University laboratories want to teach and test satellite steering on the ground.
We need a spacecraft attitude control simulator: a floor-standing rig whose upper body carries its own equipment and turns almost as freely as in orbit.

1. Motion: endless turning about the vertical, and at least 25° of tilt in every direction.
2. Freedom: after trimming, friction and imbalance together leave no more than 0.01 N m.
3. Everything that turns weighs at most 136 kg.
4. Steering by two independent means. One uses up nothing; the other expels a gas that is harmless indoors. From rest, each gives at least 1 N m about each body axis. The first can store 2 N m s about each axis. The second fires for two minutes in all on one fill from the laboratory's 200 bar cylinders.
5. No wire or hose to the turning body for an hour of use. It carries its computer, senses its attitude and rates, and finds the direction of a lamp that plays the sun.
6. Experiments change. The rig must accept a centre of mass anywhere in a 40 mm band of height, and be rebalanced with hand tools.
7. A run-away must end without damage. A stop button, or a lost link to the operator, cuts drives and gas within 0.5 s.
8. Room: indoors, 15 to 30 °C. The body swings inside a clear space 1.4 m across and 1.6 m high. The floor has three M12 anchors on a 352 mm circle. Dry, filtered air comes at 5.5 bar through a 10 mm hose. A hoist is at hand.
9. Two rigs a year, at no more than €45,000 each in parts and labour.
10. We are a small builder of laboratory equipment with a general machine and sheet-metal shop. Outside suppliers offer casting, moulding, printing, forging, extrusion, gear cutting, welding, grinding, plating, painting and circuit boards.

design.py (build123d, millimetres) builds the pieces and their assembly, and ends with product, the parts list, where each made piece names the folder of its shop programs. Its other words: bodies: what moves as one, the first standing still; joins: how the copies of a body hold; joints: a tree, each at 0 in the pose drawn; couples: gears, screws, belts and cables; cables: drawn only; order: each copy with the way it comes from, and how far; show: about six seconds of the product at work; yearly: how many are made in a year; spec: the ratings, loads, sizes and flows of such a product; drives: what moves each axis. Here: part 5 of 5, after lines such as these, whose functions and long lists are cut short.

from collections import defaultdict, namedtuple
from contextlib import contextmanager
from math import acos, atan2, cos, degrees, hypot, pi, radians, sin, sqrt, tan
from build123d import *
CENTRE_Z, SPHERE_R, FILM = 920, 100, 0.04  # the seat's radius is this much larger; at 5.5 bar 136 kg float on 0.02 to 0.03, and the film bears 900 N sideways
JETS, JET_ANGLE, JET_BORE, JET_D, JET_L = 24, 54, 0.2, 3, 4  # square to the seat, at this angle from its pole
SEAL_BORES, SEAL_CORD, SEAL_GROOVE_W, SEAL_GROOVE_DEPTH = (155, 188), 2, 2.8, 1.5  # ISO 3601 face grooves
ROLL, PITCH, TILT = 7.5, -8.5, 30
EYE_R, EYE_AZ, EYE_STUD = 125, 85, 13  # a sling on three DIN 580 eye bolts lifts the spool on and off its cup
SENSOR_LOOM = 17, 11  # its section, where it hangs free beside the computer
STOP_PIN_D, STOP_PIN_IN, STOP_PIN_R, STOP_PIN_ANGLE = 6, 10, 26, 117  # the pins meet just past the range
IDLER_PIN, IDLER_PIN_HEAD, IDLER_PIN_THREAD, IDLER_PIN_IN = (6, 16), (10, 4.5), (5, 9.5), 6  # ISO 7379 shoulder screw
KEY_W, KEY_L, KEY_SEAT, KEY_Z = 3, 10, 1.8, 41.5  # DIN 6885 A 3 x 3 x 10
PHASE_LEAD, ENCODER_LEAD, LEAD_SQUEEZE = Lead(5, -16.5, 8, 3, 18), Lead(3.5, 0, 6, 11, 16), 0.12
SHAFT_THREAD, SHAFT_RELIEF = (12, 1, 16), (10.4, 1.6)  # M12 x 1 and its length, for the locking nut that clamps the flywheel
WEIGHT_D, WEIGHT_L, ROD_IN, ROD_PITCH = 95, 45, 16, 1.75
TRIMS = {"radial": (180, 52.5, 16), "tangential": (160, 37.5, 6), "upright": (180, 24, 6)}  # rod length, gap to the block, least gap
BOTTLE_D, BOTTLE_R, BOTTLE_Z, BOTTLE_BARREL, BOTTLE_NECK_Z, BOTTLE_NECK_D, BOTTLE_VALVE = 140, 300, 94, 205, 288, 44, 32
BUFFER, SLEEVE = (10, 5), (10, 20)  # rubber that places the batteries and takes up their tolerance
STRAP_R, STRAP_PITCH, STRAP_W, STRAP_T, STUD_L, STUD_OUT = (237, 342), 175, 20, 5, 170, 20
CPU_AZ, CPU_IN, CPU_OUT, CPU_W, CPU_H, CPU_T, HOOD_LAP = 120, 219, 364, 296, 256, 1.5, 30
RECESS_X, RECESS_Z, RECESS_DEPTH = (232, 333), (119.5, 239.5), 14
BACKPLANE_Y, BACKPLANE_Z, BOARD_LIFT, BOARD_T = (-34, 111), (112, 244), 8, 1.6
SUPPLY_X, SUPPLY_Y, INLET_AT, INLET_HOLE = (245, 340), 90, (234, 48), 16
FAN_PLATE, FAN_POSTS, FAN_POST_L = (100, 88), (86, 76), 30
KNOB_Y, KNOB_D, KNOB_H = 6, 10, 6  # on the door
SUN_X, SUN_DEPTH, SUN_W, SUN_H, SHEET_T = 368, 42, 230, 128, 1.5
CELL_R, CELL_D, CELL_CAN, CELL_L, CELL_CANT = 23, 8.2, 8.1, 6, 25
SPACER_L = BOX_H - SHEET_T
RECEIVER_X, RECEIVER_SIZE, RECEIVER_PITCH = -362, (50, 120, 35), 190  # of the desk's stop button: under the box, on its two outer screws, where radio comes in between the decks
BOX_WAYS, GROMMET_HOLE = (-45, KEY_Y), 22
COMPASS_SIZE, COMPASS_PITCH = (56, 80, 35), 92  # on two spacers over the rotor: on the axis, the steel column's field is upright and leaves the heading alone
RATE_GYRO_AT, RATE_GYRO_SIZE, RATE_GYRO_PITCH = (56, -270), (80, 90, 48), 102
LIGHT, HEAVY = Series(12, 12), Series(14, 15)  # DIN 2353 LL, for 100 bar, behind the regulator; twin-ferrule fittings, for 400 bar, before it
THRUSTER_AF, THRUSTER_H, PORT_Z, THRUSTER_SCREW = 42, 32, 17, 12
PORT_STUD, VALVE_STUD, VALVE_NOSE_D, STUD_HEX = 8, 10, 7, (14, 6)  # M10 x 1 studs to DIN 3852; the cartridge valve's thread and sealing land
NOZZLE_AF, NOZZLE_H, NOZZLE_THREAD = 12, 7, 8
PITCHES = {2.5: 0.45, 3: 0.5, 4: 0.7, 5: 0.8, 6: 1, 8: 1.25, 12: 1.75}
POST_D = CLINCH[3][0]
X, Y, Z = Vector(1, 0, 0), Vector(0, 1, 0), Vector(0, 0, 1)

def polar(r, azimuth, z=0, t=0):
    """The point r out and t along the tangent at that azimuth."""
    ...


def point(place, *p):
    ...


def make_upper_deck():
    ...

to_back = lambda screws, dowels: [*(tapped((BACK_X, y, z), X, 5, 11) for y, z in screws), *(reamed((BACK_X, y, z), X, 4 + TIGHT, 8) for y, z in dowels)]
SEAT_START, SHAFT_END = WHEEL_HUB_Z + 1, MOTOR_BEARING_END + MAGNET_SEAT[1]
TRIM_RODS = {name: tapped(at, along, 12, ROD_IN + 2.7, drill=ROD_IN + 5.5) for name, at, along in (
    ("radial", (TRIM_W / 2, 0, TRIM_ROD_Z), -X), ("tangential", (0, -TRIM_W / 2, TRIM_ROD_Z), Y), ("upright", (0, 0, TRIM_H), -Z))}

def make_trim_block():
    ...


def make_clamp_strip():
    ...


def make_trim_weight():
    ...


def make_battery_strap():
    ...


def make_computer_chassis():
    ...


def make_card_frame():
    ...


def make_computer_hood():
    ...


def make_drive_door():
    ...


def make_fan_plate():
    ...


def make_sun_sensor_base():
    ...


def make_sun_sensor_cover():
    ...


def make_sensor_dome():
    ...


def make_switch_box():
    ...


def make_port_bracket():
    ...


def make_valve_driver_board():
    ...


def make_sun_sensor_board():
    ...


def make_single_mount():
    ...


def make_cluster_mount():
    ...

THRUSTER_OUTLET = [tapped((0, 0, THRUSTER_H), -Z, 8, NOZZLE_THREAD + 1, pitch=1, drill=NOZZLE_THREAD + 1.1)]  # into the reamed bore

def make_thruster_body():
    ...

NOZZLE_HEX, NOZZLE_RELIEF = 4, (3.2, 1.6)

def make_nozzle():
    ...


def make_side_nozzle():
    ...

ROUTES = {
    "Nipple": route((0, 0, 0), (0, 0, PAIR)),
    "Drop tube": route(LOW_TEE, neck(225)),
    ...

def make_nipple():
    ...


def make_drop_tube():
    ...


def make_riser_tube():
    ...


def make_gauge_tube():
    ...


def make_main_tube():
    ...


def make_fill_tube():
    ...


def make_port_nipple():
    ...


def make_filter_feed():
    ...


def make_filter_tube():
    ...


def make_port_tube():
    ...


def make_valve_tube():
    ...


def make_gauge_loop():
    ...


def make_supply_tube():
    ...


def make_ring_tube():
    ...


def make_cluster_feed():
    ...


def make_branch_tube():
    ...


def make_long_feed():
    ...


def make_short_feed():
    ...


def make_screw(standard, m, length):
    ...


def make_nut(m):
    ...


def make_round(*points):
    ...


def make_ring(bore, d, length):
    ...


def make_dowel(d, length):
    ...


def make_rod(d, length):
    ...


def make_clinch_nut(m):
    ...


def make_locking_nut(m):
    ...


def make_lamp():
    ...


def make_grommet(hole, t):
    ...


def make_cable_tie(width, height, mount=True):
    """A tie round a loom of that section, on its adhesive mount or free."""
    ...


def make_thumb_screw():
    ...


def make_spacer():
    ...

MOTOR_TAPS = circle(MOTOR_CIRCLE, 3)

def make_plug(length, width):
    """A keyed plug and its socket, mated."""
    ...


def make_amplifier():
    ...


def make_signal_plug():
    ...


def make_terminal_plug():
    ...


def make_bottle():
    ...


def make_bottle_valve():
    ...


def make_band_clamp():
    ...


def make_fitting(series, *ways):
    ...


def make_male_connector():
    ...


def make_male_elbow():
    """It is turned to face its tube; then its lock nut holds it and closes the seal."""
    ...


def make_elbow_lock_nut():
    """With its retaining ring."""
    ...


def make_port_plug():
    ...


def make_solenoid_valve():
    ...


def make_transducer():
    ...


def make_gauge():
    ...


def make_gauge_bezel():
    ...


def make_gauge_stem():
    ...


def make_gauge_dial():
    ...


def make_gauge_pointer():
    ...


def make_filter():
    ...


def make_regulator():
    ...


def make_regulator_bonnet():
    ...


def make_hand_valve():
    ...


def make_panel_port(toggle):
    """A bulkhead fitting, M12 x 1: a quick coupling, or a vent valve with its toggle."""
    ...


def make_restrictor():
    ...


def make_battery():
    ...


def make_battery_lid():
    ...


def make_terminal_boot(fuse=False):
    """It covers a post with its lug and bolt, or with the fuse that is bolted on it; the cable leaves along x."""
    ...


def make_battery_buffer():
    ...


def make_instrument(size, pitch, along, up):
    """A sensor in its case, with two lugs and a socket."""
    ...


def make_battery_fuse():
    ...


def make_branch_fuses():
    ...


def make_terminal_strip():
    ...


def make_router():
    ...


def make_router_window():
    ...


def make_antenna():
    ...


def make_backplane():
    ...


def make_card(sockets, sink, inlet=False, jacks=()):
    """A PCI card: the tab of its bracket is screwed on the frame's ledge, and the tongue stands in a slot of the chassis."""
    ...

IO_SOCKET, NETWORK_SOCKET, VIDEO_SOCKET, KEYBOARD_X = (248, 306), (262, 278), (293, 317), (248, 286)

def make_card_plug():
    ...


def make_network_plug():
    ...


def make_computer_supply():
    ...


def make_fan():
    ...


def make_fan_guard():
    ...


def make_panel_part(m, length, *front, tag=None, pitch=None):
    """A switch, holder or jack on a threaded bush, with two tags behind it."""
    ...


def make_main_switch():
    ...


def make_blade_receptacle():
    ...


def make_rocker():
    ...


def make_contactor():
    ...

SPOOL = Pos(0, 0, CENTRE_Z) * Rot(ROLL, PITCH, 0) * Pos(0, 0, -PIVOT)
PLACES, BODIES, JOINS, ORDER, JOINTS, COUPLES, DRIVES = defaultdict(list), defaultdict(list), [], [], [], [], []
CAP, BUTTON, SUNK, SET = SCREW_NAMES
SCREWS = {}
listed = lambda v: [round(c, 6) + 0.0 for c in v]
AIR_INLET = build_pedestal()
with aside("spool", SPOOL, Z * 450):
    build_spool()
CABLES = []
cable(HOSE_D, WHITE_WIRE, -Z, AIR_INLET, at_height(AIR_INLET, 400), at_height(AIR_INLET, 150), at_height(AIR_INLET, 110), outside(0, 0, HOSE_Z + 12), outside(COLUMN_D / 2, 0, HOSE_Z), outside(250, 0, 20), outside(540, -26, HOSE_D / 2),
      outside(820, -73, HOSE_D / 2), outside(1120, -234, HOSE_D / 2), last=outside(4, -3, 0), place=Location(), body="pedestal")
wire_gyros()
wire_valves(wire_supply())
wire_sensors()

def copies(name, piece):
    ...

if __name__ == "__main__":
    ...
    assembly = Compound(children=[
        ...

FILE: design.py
        *copies("Heavy tee", make_fitting(HEAVY, X, Y, -Y)),  # Heavy tee
        *copies("Tee", make_fitting(LIGHT, X, Y, -Y)),  # Tee
        *copies("Drop tube", make_drop_tube()),  # Drop tube
        *copies("Bottle", make_bottle()),  # Bottle
        *copies("Bottle valve", make_bottle_valve()),  # Bottle valve
        *copies("Band clamp", make_band_clamp()),  # Band clamp
        *copies("Amplifier", make_amplifier()),  # Amplifier
        *copies("Terminal plug", make_terminal_plug()),  # Terminal plug
        *copies("Signal plug", make_signal_plug()),  # Signal plug
        *copies("Cap screw M5x12", make_screw(CAP, 5, 12)),  # Cap screw M5x12
        *copies("Terminal strip", make_terminal_strip()),  # Terminal strip
        *copies("Magnetometer", make_instrument(COMPASS_SIZE, COMPASS_PITCH, Y, Z)),  # Magnetometer
        *copies("Trim block", make_trim_block()),  # Trim block
        *copies("Clamp strip", make_clamp_strip()),  # Clamp strip
        *copies("Red thumb screw", make_thumb_screw()),  # Red thumb screw
        *copies("Black thumb screw", make_thumb_screw()),  # Black thumb screw
        *copies("Trim rod 180", make_rod(12, 180)),  # Trim rod 180
        *copies("Lock nut M12", make_nut(12)),  # Lock nut M12
        *copies("Trim weight", make_trim_weight()),  # Trim weight
        *copies("Trim rod 160", make_rod(12, 160)),  # Trim rod 160
        *copies("Computer chassis", make_computer_chassis()),  # Computer chassis
        *copies("Clinch nut M3", make_clinch_nut(3)),  # Clinch nut M3
        *copies("Standoff M3x8", make_ring(3, POST_D, BOARD_LIFT)),  # Standoff M3x8
        *copies("Standoff M3x30", make_ring(3, POST_D, FAN_POST_L)),  # Standoff M3x30
        *copies("Standoff M3x14", make_ring(3, POST_D, RECESS_DEPTH)),  # Standoff M3x14
        *copies("Card frame", make_card_frame()),  # Card frame
        *copies("Small grommet", make_grommet(INLET_HOLE, CPU_T)),  # Small grommet
        *copies("Fan", make_fan()),  # Fan
        *copies("Fan guard", make_fan_guard()),  # Fan guard
        *copies("Button screw M4x35", make_screw(BUTTON, 4, 35)),  # Button screw M4x35
        *copies("Locking nut M4", make_locking_nut(4)),  # Locking nut M4
        *copies("Fan plate", make_fan_plate()),  # Fan plate
        *copies("Button screw M3x6", make_screw(BUTTON, 3, 6)),  # Button screw M3x6
        *copies("Computer supply", make_computer_supply()),  # Computer supply
        *copies("Backplane", make_backplane()),  # Backplane
        *copies("Interface card", make_card([IO_SOCKET], 4)),  # Interface card
        *copies("Sensor card", make_card([IO_SOCKET], 4, inlet=True)),  # Sensor card
        *copies("Processor card", make_card([NETWORK_SOCKET, VIDEO_SOCKET], 13, inlet=True, jacks=KEYBOARD_X)),  # Processor card
        *copies("Card plug", make_card_plug()),  # Card plug
        *copies("Network plug", make_network_plug()),  # Network plug
        *copies("Computer hood", make_computer_hood()),  # Computer hood
        *copies("Lamp", make_lamp()),  # Lamp
        *copies("Reset button", make_panel_part(8, 14, (6, 0), (6, 2), (4, 2), (4, 5, 1), (0, 5))),  # Reset button
        *copies("Panel nut M8", make_nut(8)),  # Panel nut M8
        *copies("Drive door", make_drive_door()),  # Drive door
        *copies("Door knob", make_round((0, -5), (1.5, -5, 0.3), (1.5, 0), (KNOB_D / 2, 0, 1), (KNOB_D / 2, KNOB_H, 1.5), (0, KNOB_H))),  # Door knob
        *copies("Sun sensor base", make_sun_sensor_base()),  # Sun sensor base
        *copies("Grommet", make_grommet(GROMMET_HOLE, SHEET_T)),  # Grommet
        *copies("Sun sensor board", make_sun_sensor_board()),  # Sun sensor board
        *copies("Sun sensor cover", make_sun_sensor_cover()),  # Sun sensor cover
        *copies("Test jack", make_panel_part(8, 14, (5.5, 0), (5.5, 2, 0.5), (2, 2), (2, -8), (0, -8))),  # Test jack
        *copies("Sensor dome", make_sensor_dome()),  # Sensor dome
        *copies("Photocell", make_dowel(CELL_CAN, CELL_L)),  # Photocell
        *copies("Button screw M4x10", make_screw(BUTTON, 4, 10)),  # Button screw M4x10
        *copies("Upper deck", make_upper_deck()),  # Upper deck
        *copies("Pair tie", make_cable_tie(9, 6)),  # Pair tie
        *copies("Battery rod", make_rod(6, STUD_L)),  # Battery rod
        *copies("Locking nut M6", make_locking_nut(6)),  # Locking nut M6
        *copies("Battery buffer", make_battery_buffer()),  # Battery buffer
        *copies("Battery", make_battery()),  # Battery
        *copies("Battery lid", make_battery_lid()),  # Battery lid
        *copies("Terminal boot", make_terminal_boot()),  # Terminal boot
        *copies("Link fuse", make_terminal_boot(fuse=True)),  # Link fuse
        *copies("Rod sleeve", make_ring(6.2, *SLEEVE)),  # Rod sleeve
        *copies("Battery strap", make_battery_strap()),  # Battery strap
        *copies("Rate gyro", make_instrument(RATE_GYRO_SIZE, RATE_GYRO_PITCH, Y, -Z)),  # Rate gyro
        *copies("Battery fuse", make_battery_fuse()),  # Battery fuse
        *copies("Branch fuses", make_branch_fuses()),  # Branch fuses
        *copies("Box spacer", make_spacer()),  # Box spacer
        *copies("Switch box", make_switch_box()),  # Switch box
        *copies("Main switch", make_main_switch()),  # Main switch
        *copies("Panel nut M16", make_nut(16)),  # Panel nut M16
        *copies("Fuse holder", make_panel_part(12, 24, (8, 0), (8, 3), (6.5, 3), (6.5, 10, 1), (0, 10))),  # Fuse holder
        *copies("Panel nut M12", make_nut(12)),  # Panel nut M12
        *copies("Stop button", make_panel_part(12, 20, (9, 0), (9, 3), (7, 3), (7, 9, 2), (0, 9))),  # Stop button
        *copies("Charging socket", make_panel_part(12, 16, (8, 0), (8, 4, 1), (4, 4), (4, -6), (0, -6))),  # Charging socket
        *copies("Rocker switch", make_rocker()),  # Rocker switch
        *copies("Contactor", make_contactor()),  # Contactor
        *copies("Stop receiver", make_instrument(RECEIVER_SIZE, RECEIVER_PITCH, Y, -Z)),  # Stop receiver
        *copies("Blade receptacle", make_blade_receptacle()),  # Blade receptacle
        *copies("Valve driver board", make_valve_driver_board()),  # Valve driver board
        *copies("Riser tube", make_riser_tube()),  # Riser tube
        *copies("Heavy cross", make_fitting(HEAVY, X, -X, Y, -Y)),  # Heavy cross
        *copies("Cross", make_fitting(LIGHT, X, -X, Y, -Y)),  # Cross
        *copies("Pressure transducer", make_transducer()),  # Pressure transducer
        *copies("Main tube", make_main_tube()),  # Main tube
        *copies("Fill tube", make_fill_tube()),  # Fill tube
        *copies("Port nipple", make_port_nipple()),  # Port nipple
        *copies("Filter feed", make_filter_feed()),  # Filter feed
        *copies("Filter", make_filter()),  # Filter
        *copies("Filter tube", make_filter_tube()),  # Filter tube
        *copies("Nipple", make_nipple()),  # Nipple
        *copies("Port tube", make_port_tube()),  # Port tube
        *copies("Port bracket", make_port_bracket()),  # Port bracket
        *copies("Fill coupling", make_panel_port(False)),  # Fill coupling
        *copies("Vent valve", make_panel_port(True)),  # Vent valve
        *copies("Restrictor", make_restrictor()),  # Restrictor
        *copies("Hand valve", make_hand_valve()),  # Hand valve
        *copies("Valve tube", make_valve_tube()),  # Valve tube
        *copies("Regulator", make_regulator()),  # Regulator
        *copies("Regulator bonnet", make_regulator_bonnet()),  # Regulator bonnet
        *copies("Gauge loop", make_gauge_loop()),  # Gauge loop
        *copies("Gauge stem", make_gauge_stem()),  # Gauge stem
        *copies("Gauge", make_gauge()),  # Gauge
        *copies("Gauge bezel", make_gauge_bezel()),  # Gauge bezel
        *copies("Gauge dial", make_gauge_dial()),  # Gauge dial
        *copies("Gauge pointer", make_gauge_pointer()),  # Gauge pointer
        *copies("Supply tube", make_supply_tube()),  # Supply tube
        *copies("Ring tube", make_ring_tube()),  # Ring tube
        *copies("Short feed", make_short_feed()),  # Short feed
        *copies("Single mount", make_single_mount()),  # Single mount
        *copies("Thruster body", make_thruster_body()),  # Thruster body
        *copies("Solenoid valve", make_solenoid_valve()),  # Solenoid valve
        *copies("Nozzle", make_nozzle()),  # Nozzle
        *copies("Side nozzle", make_side_nozzle()),  # Side nozzle
        *copies("Port plug", make_port_plug()),  # Port plug
        *copies("Male elbow", make_male_elbow()),  # Male elbow
        *copies("Elbow lock nut", make_elbow_lock_nut()),  # Elbow lock nut
        *copies("Cap screw M4x40", make_screw(CAP, 4, 40)),  # Cap screw M4x40
        *copies("Long feed", make_long_feed()),  # Long feed
        *copies("Cluster feed", make_cluster_feed()),  # Cluster feed
        *copies("Branch tube", make_branch_tube()),  # Branch tube
        *copies("Cluster mount", make_cluster_mount()),  # Cluster mount
        *copies("Male connector", make_male_connector()),  # Male connector
        *copies("Cluster plug", make_plug(16, 34)),  # Cluster plug
        *copies("Gauge tube", make_gauge_tube()),  # Gauge tube
        *copies("Cap screw M4x16", make_screw(CAP, 4, 16)),  # Cap screw M4x16
        *copies("Router", make_router()),  # Router
        *copies("Router window", make_router_window()),  # Router window
        *copies("Antenna", make_antenna()),  # Antenna
        *copies("Sensor loom tie", make_cable_tie(*SENSOR_LOOM, mount=False)),  # Sensor loom tie
    ])

# ================================================================ pieces
GOLD, BLACK, GREY, PALE = "#b3a05c anodised aluminium", "#26262b anodised aluminium", "#6d7078 paint", "#aeb1ae paint"
ALU, SHEET, STEEL, STAINLESS, ACETAL = "aluminium 6061-T6", "aluminium 5052-H32", "mild steel S235", "stainless steel 303", "acetal (POM)"
thread = lambda male, d, pitch, a, b: {"male": male, "d": d, "pitch": pitch, "from": listed(a), "to": listed(b)}
stud = lambda d, pitch, length: [thread(True, d, pitch, (0, 0, 0), (0, 0, -length))]
bush = lambda m: stud(m, 1, m / 2 + 3)
made = lambda material, finish, *names, **more: {name: {"folder": name.lower().replace(" ", "_"), "material": material, "finish": finish, **more} for name in names}
unit = lambda sold_as, finish, grams, **more: {"bought": sold_as, "finish": finish, "grams": grams, **more}
WHEEL_MOTOR = "frameless brushless motor 48 x 20, 24 V 190 W, 0.25 N m, 0.45 N m peak, 0.048 N m/A"
GIMBAL_MOTOR = "brushless motor 28 mm, 24 V 15 W, with 33:1 gearhead and encoder"
POTENTIOMETER = "servo potentiometer 22 mm, 5k, square flange"
GAUGE, REGULATOR = "pressure gauge 63 mm, back entry", "pressure regulator 200 bar to 10 bar, with relief valve"
ELBOW = "adjustable compression elbow 6 mm to M10x1, 100 bar, with lock nut, O-ring and retaining ring"
RADIO, LEVEL, BATTERY = "wireless router 12 V 6 W", "torpedo level 203 mm", "sealed lead-acid battery 12 V 26 Ah"
PIECES = {
    **made(STEEL, GREY, "Base disc", "Column", "Gusset", "Column head"),
    **made(ALU, "#4a4c4a anodised aluminium", "Plenum plate", "Bearing cup", "Bearing rotor"),
    **made(ALU, GOLD, "Bulkhead", "Lower deck", "Upper deck", "Gyro cheek", "Wheel housing", "Wheel cover", "Motor cap", "Bearing cap", "Single mount", "Cluster mount"),
    **made(ALU, GOLD, "Trim block", threads=[thread(False, 12, ROD_PITCH, h.at, h.at + h.along * h.tap_depth) for h in TRIM_RODS.values()]),
    **made(ALU, GOLD, "Thruster body", threads=[thread(False, 8, 1, Z * THRUSTER_H, Z * (THRUSTER_H - THRUSTER_OUTLET[0].tap_depth))]),
    **made(SHEET, GOLD, "Drum", "Lead cover"),
    **made(ALU, BLACK, "Back plate", "Gyro arm", "Gear case", "Gear case lid", "Stop sleeve"),
    **made(SHEET, "#d2302c anodised aluminium", "Clamp strip"),
    **made(SHEET, "aluminium", "Battery strap", "Port bracket", "Balance shim", "Seat ring"),
    **made(SHEET, PALE, "Sun sensor base", "Sun sensor cover", "Switch box"),
    **made("steel DC01", PALE, "Computer chassis", "Card frame", "Computer hood", "Drive door", "Fan plate"),
    **made(STAINLESS, "stainless steel", "Gimbal gear", "Pinion", "Upper trunnion", "Lower trunnion", "Flywheel"),
    **made(STAINLESS, "stainless steel", "Wheel shaft", threads=[thread(True, *SHAFT_THREAD[:2], Z * (SEAT_START - SHAFT_THREAD[2]), Z * (SEAT_START - SHAFT_RELIEF[1]))]),
    **made(STAINLESS, "stainless steel", "Trim weight", threads=[thread(False, 12, ROD_PITCH, (0, 0, 0), Z * WEIGHT_L)]),
    **made(STAINLESS, "stainless steel", "Nozzle", "Side nozzle", threads=[thread(True, 8, 1, Z * -NOZZLE_RELIEF[1], Z * -NOZZLE_THREAD)]),
    **made("phosphor bronze", "bronze", "Idler"),
    **made(ACETAL, "white plastic", "Stop ring", "Saddle"),
    **made("foam", "black foam", "Stop buffer"),
    **made(ALU, "white paint", "Sensor dome"),
    **made("stainless steel 304", "stainless steel", *ROUTES),
    **made("FR4", "green plastic", "Valve driver board", "Sun sensor board"),
    **{name: {"bought": f"{standard} M{m}x{length}", "finish": "blackened steel" if m == 6 or standard == SET else "stainless steel"} for name, (standard, m, length) in SCREWS.items()},
    **{name: {"bought": sold_as} for name, sold_as in {
        "Locking nut M4": "ISO10511 M4", "Locking nut M6": "ISO7040 M6", "Wheel nut": "ISO10511 M12x1", "Lock nut M12": "ISO4035 M12", "Panel nut M8": "ISO4035 M8x1", "Panel nut M12": "ISO4035 M12x1", "Panel nut M16": "ISO4035 M16x1",
        "Dowel 4x16": "ISO2338 4x16", "Stop pin": f"ISO2338 {STOP_PIN_D}x{2 * STOP_PIN_IN}", "Battery rod": f"ROD M6x{STUD_L}",
        "Clinch nut M3": "CLINCH M3", "Standoff M3x8": "STANDOFF M3x8", "Standoff M3x14": "STANDOFF M3x14", "Standoff M3x30": "STANDOFF M3x30", "Lamp": "LED 5",
        "Wheel bearing outer ring": "BEARING 608", "Wheel bearing inner ring": "BEARING 608", "Gimbal bearing outer ring": "BEARING 6000", "Gimbal bearing inner ring": "BEARING 6000",
        "Inner O-ring": f"ORING {SEAL_BORES[0]}x{SEAL_CORD}", "Outer O-ring": f"ORING {SEAL_BORES[1]}x{SEAL_CORD}"}.items()},
    **{f"Trim rod {length}": {"bought": f"ROD M12x{length}", "material": "alloy steel 42CrMo4", "finish": "zinc steel"} for length, _, _ in TRIMS.values()},  # grade B7 studding
    **{name: unit("cable tie 3.6 mm on an adhesive mount", "white plastic", 1, material="PA6") for name in ("Loom tie", "Pair tie", "Hanger tie")},
    "Sensor loom tie": unit("cable tie 3.6 mm", "white plastic", 0.4, material="PA6", flexible=True),
    "Orifice": unit("jewel orifice insert 0.2 mm", "brass", 0.2, material="brass C360"),
    "Eye bolt": unit("lifting eye bolt DIN 580 M8, A4, 140 kg", "stainless steel", 55, material="stainless steel 316", threads=stud(8, 1.25, EYE_STUD)),
    "Ring spacer": unit("spacer sleeve 5.3 x 20 x 20", "aluminium", 16, material=ALU),
    "Ring limiter": unit("knurled compression limiter, flanged metal sleeve 5.5 x 10 x 15 for M5", "stainless steel", 7, material=STAINLESS),
    "Idler pin": unit("shoulder screw ISO 7379 6 x 16, M5, hardened and ground", "blackened steel", 7, material="alloy steel 42CrMo4",
                      threads=[thread(True, 5, PITCHES[5], Z * -IDLER_PIN[1], Z * (-IDLER_PIN[1] - IDLER_PIN_THREAD[1]))]),
    "Air fitting": unit("push-in fitting M10x1 for 10 mm hose", "brass", 14, threads=stud(10, 1, PORT_STUD)),
    "Hose bush": unit("snap-in nylon cable bush 16 mm", "black plastic", 1, material="PA6"), "Cable bush": unit("snap-in nylon cable bush 26 mm", "black plastic", 2, material="PA6"),
    "Level": unit(LEVEL, "#7a3c42 plastic", 110), "Level vial": unit(LEVEL, "white plastic", 8),
    "Wheel stator": unit(WHEEL_MOTOR, "copper", 160), "Wheel rotor": unit(WHEEL_MOTOR, "blackened steel", 60),
    "Wheel encoder": unit("magnetic encoder module 18 mm, 5 V, with commutation outputs", "green plastic", 2),
    "Encoder magnet": unit("encoder disc magnet 6 x 2, NdFeB N35H, nickel plated, diametrically magnetised", "chrome", 0.4),
    **{name: unit(f"rubber cable sleeve {lead.d} x {lead.sleeve}, {lead.length} long", "black rubber", grams, material="rubber CR")
       for name, lead, grams in (("Phase grommet", PHASE_LEAD, 0.8), ("Encoder grommet", ENCODER_LEAD, 0.4))},
    "Preload spring": unit("wave spring for a 22 mm bearing, 3 waves, strip 2.8 x 0.3, free height 2.8, 62 N at 1.6", "spring steel", 0.5, material="spring steel", flexible=True),
    "Gimbal motor": unit(GIMBAL_MOTOR, "#55575c paint", 150, threads=[thread(False, 3, 0.5, p, p + Z * 6) for p in MOTOR_TAPS]), "Gimbal motor shaft": unit(GIMBAL_MOTOR, "steel", 7),
    "Potentiometer": unit(POTENTIOMETER, "aluminium", 24), "Potentiometer shaft": unit(POTENTIOMETER, "steel", 2),
    "Gear key": unit(f"parallel key DIN 6885 A {KEY_W}x{KEY_W}x{KEY_L}", "steel", 0.6, material="steel C45"), "Gear washer": unit("large washer ISO 7093 M4", "stainless steel", 0.8, material="stainless steel 304"),
    "Lead plug": unit("keyed plug and socket, 13 A a pin, on an adhesive mount", "white plastic", 3), "Cluster plug": unit("keyed plug and socket, 6 pins, on an adhesive mount", "white plastic", 7),
    "Encoder plug": unit("keyed plug and socket, 8 pins, on an adhesive mount", "white plastic", 3),
    "Amplifier": unit("two-axis brushless servo amplifier 24 V 10 A, with enable input, overvoltage trip, power header and four 12-pin signal sockets", BLACK, 480),
    "Terminal plug": unit("plug-in terminal block, 12 ways, 5 mm pitch, 16 A", "#d8d8d4 plastic", 20),
    "Signal plug": unit("coded latching plug, 12 pins", "black plastic", 2),
    "Red thumb screw": unit("thumb screw M5x16 with red knob", "#d2302c plastic", 5, threads=stud(5, 0.8, 16)),
    "Black thumb screw": unit("thumb screw M5x16 with black knob", "black plastic", 5, threads=stud(5, 0.8, 16)),
    "Bottle": unit("composite nitrogen bottle 3.7 L, 200 bar", "#e2401c paint", 3200, threads=[thread(False, 18, 1.5, Z * BOTTLE_NECK_Z, Z * (BOTTLE_NECK_Z - 28))]),
    "Bottle valve": unit("bottle elbow M18x1.5 with burst disc, for 6 mm tube", "stainless steel", 110, threads=stud(18, 1.5, 24)),
    "Band clamp": unit("T-bolt band clamp 14 mm", "stainless steel", 70, material="stainless steel 304", flexible=True),
    "Heavy tee": unit("twin-ferrule compression tee 6 mm, 400 bar", "stainless steel", 65), "Heavy cross": unit("twin-ferrule compression cross 6 mm, 400 bar", "stainless steel", 85),
    "Tee": unit("compression tee 6 mm, 100 bar", "stainless steel", 50), "Cross": unit("compression cross 6 mm, 100 bar", "stainless steel", 65),
    "Male elbow": unit(ELBOW, "stainless steel", 36, threads=[thread(True, 10, 1, Z * (PORT_STUD + 3), Z * -PORT_STUD)]),
    "Elbow lock nut": unit(ELBOW, "brass", 6, threads=[thread(False, 10, 1, Z * 2, Z * (2 + STUD_HEX[1]))]),
    "Male connector": unit("compression connector 6 mm to M10x1", "stainless steel", 22, threads=stud(10, 1, PORT_STUD)),
    "Port plug": unit("sealing plug M10x1, anodised", "#2f4a9c paint", 4, threads=stud(10, 1, PORT_STUD)),
    "Solenoid valve": unit("cartridge solenoid valve M12x1 with its seals, normally closed, 24 V 6 W, 12 bar", "stainless steel", 50, threads=[thread(True, 12, 1, (0, 0, 0), Z * VALVE_STUD)]),
    "Pressure transducer": unit("pressure transducer 250 bar, 12 V, 6 mm stub", "stainless steel", 110),
    "Gauge stem": unit(GAUGE, "stainless steel", 30), "Gauge": unit(GAUGE, "#1c1c1e paint", 98), "Gauge bezel": unit(GAUGE, "stainless steel", 12),
    "Gauge dial": unit(GAUGE, "white paint", 8), "Gauge pointer": unit(GAUGE, "black paint", 0.5),  # one reads to 250 bar and one to 16
    "Filter": unit("gas filter 15 um, 200 bar", "stainless steel", 700),
    "Regulator": unit(REGULATOR, "brass", 1000, threads=[thread(False, 36, 1.5, Z * 62, Z * 52)]), "Regulator bonnet": unit(REGULATOR, "#5a5c60 paint", 350, threads=stud(36, 1.5, 9)),
    "Hand valve": unit("needle valve 6 mm, 200 bar", "brass", 420),
    "Fill coupling": unit("bulkhead quick coupling with check valve, 200 bar", "stainless steel", 40, threads=stud(12, 1, 11)),
    "Vent valve": unit("bulkhead toggle vent valve with two opposed outlets, 200 bar", "stainless steel", 35, threads=stud(12, 1, 11)),
    "Restrictor": unit("press-in flow restrictor 0.4 mm, 5 x 4, 400 bar", "stainless steel", 0.5, material="stainless steel 316"),
    "Battery": unit(BATTERY, "#a3a5a8 plastic", 7900), "Battery lid": unit(BATTERY, "black plastic", 500),
    "Terminal boot": unit("insulating boot for a battery pole with its lug and bolt, 6 mm2", "#d8c420 plastic", 4, material="PVC"),
    "Link fuse": unit("bolt-on battery terminal fuse 50 A, 58 V, breaks 5 kA, in its insulating boot", "#d8c420 plastic", 30, material="PVC"),
    "Battery buffer": unit("rubber buffer 10 x 5 on a steel stud M4x8", "black rubber", 3, material="rubber NR", threads=stud(4, 0.7, 8)),
    "Rod sleeve": unit("rubber tube 6 x 10, 20 long", "black rubber", 1.2, material="rubber EPDM"),
    "Rate gyro": unit("three-axis rate gyro 12 V 3 W", "#3c3d3c paint", 420), "Inertial unit": unit("attitude and heading unit 12 V 4 W", GOLD, 770),
    "Magnetometer": unit("three-axis magnetometer 12 V 0.5 W", BLACK, 200), "Terminal strip": unit("terminal strip 12 ways with bridges, 50 A", "#35409a plastic", 70),
    "Router": unit(RADIO, "#8b8d92 plastic", 345), "Router window": unit(RADIO, "black plastic", 5), "Antenna": unit(RADIO, "black plastic", 10),
    "Backplane": unit("passive PCI backplane, 6 slots", "green plastic", 300),
    "Processor card": unit("half-size single-board computer or its network card, 5 V 25 W", "#8d948c paint", 420),
    "Interface card": unit("PCI analogue and digital interface card, 5 V 4 W", "#8d948c paint", 210),

    "Sensor card": unit("PCI analogue and digital interface card, 5 V 4 W, with a 12 V inlet that feeds the sensors through a 2 A fuse", "#8d948c paint", 215),
    "Card plug": unit("keyed 68-pin cable plug", "black plastic", 45), "Network plug": unit("keyed network plug with its boot", "#c9c6b4 plastic", 6),
    "Computer supply": unit("DC-DC computer supply 24 V 120 W, with current-limited outputs of 5 V 15 A and 12 V 3 A", "zinc steel", 1100),
    "Fan": unit("fan 80 x 25, 12 V 2 W", "black plastic", 85),
    "Fan guard": unit("finger guard for an 80 mm fan", "black plastic", 12, material="PA6"),
    "Door knob": unit("knob 10 mm with stud M3x5", PALE, 1, threads=stud(3, 0.5, 5)),
    "Reset button": unit("push button M8x1", PALE, 4, threads=bush(8)), "Test jack": unit("panel jack 4 mm, M8x1", "black plastic", 4, threads=bush(8)),
    "Main switch": unit("battery master switch 24 V 50 A, M16x1", "black plastic", 45, threads=bush(16)),
    "Fuse holder": unit("panel fuse holder with 10 A fuse 5 x 20, M12x1", "black plastic", 12, threads=bush(12)),
    "Battery fuse": unit("covered fuse holder with 50 A bolt-down fuse, 32 V", "black plastic", 45),
    "Charging socket": unit("panel socket for the charger, 30 V 5 A, M12x1", "black plastic", 10, threads=bush(12)),
    "Stop button": unit("latching stop button, normally closed, 24 V 3 A, M12x1", "#d2303c plastic", 12, threads=bush(12)),
    "Rocker switch": unit("snap-in rocker switch 24 V 16 A", "#1f7a55 plastic", 14, material="PA6"),
    "Contactor": unit("contactor 50 A, coil 24 V 2 W", "black plastic", 60),
    "Stop receiver": unit("radio stop: latching desk button, and receiver 24 V 1 W with a 3 A contact that opens within 0.3 s of a press or a lost signal", "black plastic", 150),
    "Branch fuses": unit("covered fuse block, 60 A inlet, with four 15 A blade fuses, 32 V", "black plastic", 70),
    "Blade receptacle": unit("insulated latching receptacle 9.5 x 1.2, crimped on 6 to 10 mm2, 50 A", "black plastic", 3),
    "Box spacer": unit("hexagon spacer M4, male and female", "brass", 14, threads=[thread(True, 4, 0.7, (0, 0, 0), Z * 8), thread(False, 4, 0.7, Z * -SPACER_L, Z * (10 - SPACER_L))]),
    "Grommet": unit("grommet 22 mm", "black rubber", 1, material="rubber EPDM"), "Small grommet": unit("grommet 16 mm", "black rubber", 0.6, material="rubber EPDM"),
    "Photocell": unit("silicon photodiode in an 8 mm can", "black plastic", 1),
}

# The three attitude axes are one ball joint without a drive: the gyros and thrusters turn it. Its ranges are 30 degrees each way from level.
FLOAT = {"name": "float", "type": "ball", "on": "pedestal", "moves": "spool", "at": [0, 0, CENTRE_Z], "axis": [0, 0, 1], "lifts_off": True, "holds_by": "load",
         "range": {"tilt": [-TILT - PITCH, TILT - PITCH], "lean": [ROLL - TILT, ROLL + TILT], "turn": [-180, 180]}}
wheels = lambda angle: {f"wheel {n}": angle for n in range(1, 5)}
gimbals = lambda *angles: {f"gimbal {n}": angle for n, angle in enumerate(angles, 1)}


def attitude(yaw, roll, pitch):
    """The ball joint's values that give the spool this attitude in the room."""
    posed = polar(ROLL, yaw, t=PITCH)
    return {"float.turn": yaw, "float.tilt": round(pitch - posed.Y, 1), "float.lean": round(posed.X - roll, 1)}


product = {
    "name": "Three-axis air-bearing spacecraft attitude simulator",
    "yearly": 2,
    "pieces": PIECES,
    "bodies": dict(BODIES),
    "joins": JOINS,
    "joints": [FLOAT, *JOINTS],
    "couples": COUPLES,
    "drives": DRIVES,
    "cables": CABLES,
    "order": ORDER,
    "show": [{"move": {**wheels(720), **attitude(0, 0, 0)}, "seconds": 1.2},
             {"move": {**wheels(1800), **gimbals(60, 60, 60, 60), **attitude(90, 0, 0)}, "seconds": 1.8},
             {"move": {**wheels(2880), **gimbals(-60, 0, 60, 0), **attitude(90, 22, 0)}, "seconds": 1.5},
             {"move": {**wheels(3960), **gimbals(0, -60, 0, 60), **attitude(90, 0, 22)}, "seconds": 1.5},
             {"move": {**wheels(4680), **gimbals(0, 0, 0, 0), **attitude(0, ROLL, PITCH)}, "seconds": 1.5}],
    "spec": {"grams": 164000, "volts": 24,  # 124 kg, of the 136 allowed, float on a pedestal of 40 kg
             "flows": [{"of": "air", "bar": 5.5, "in": listed(AIR_INLET + Z * 4), "out": listed(point(PLACES["Orifice"][0], Z * (JET_L + 2))), "bore": 2.5},
                       {"of": "nitrogen", "bar": 10, "in": listed(point(SPOOL, ROUTES["Supply tube"][0])), "out": listed(point(PLACES["Nozzle"][0], Z * (NOZZLE_H - 0.3))), "bore": 1.8}],
             "loads": [{"in": "Riser tube-1", "bar": 200}, {"in": "Thruster body-1", "bar": 12}]},
}
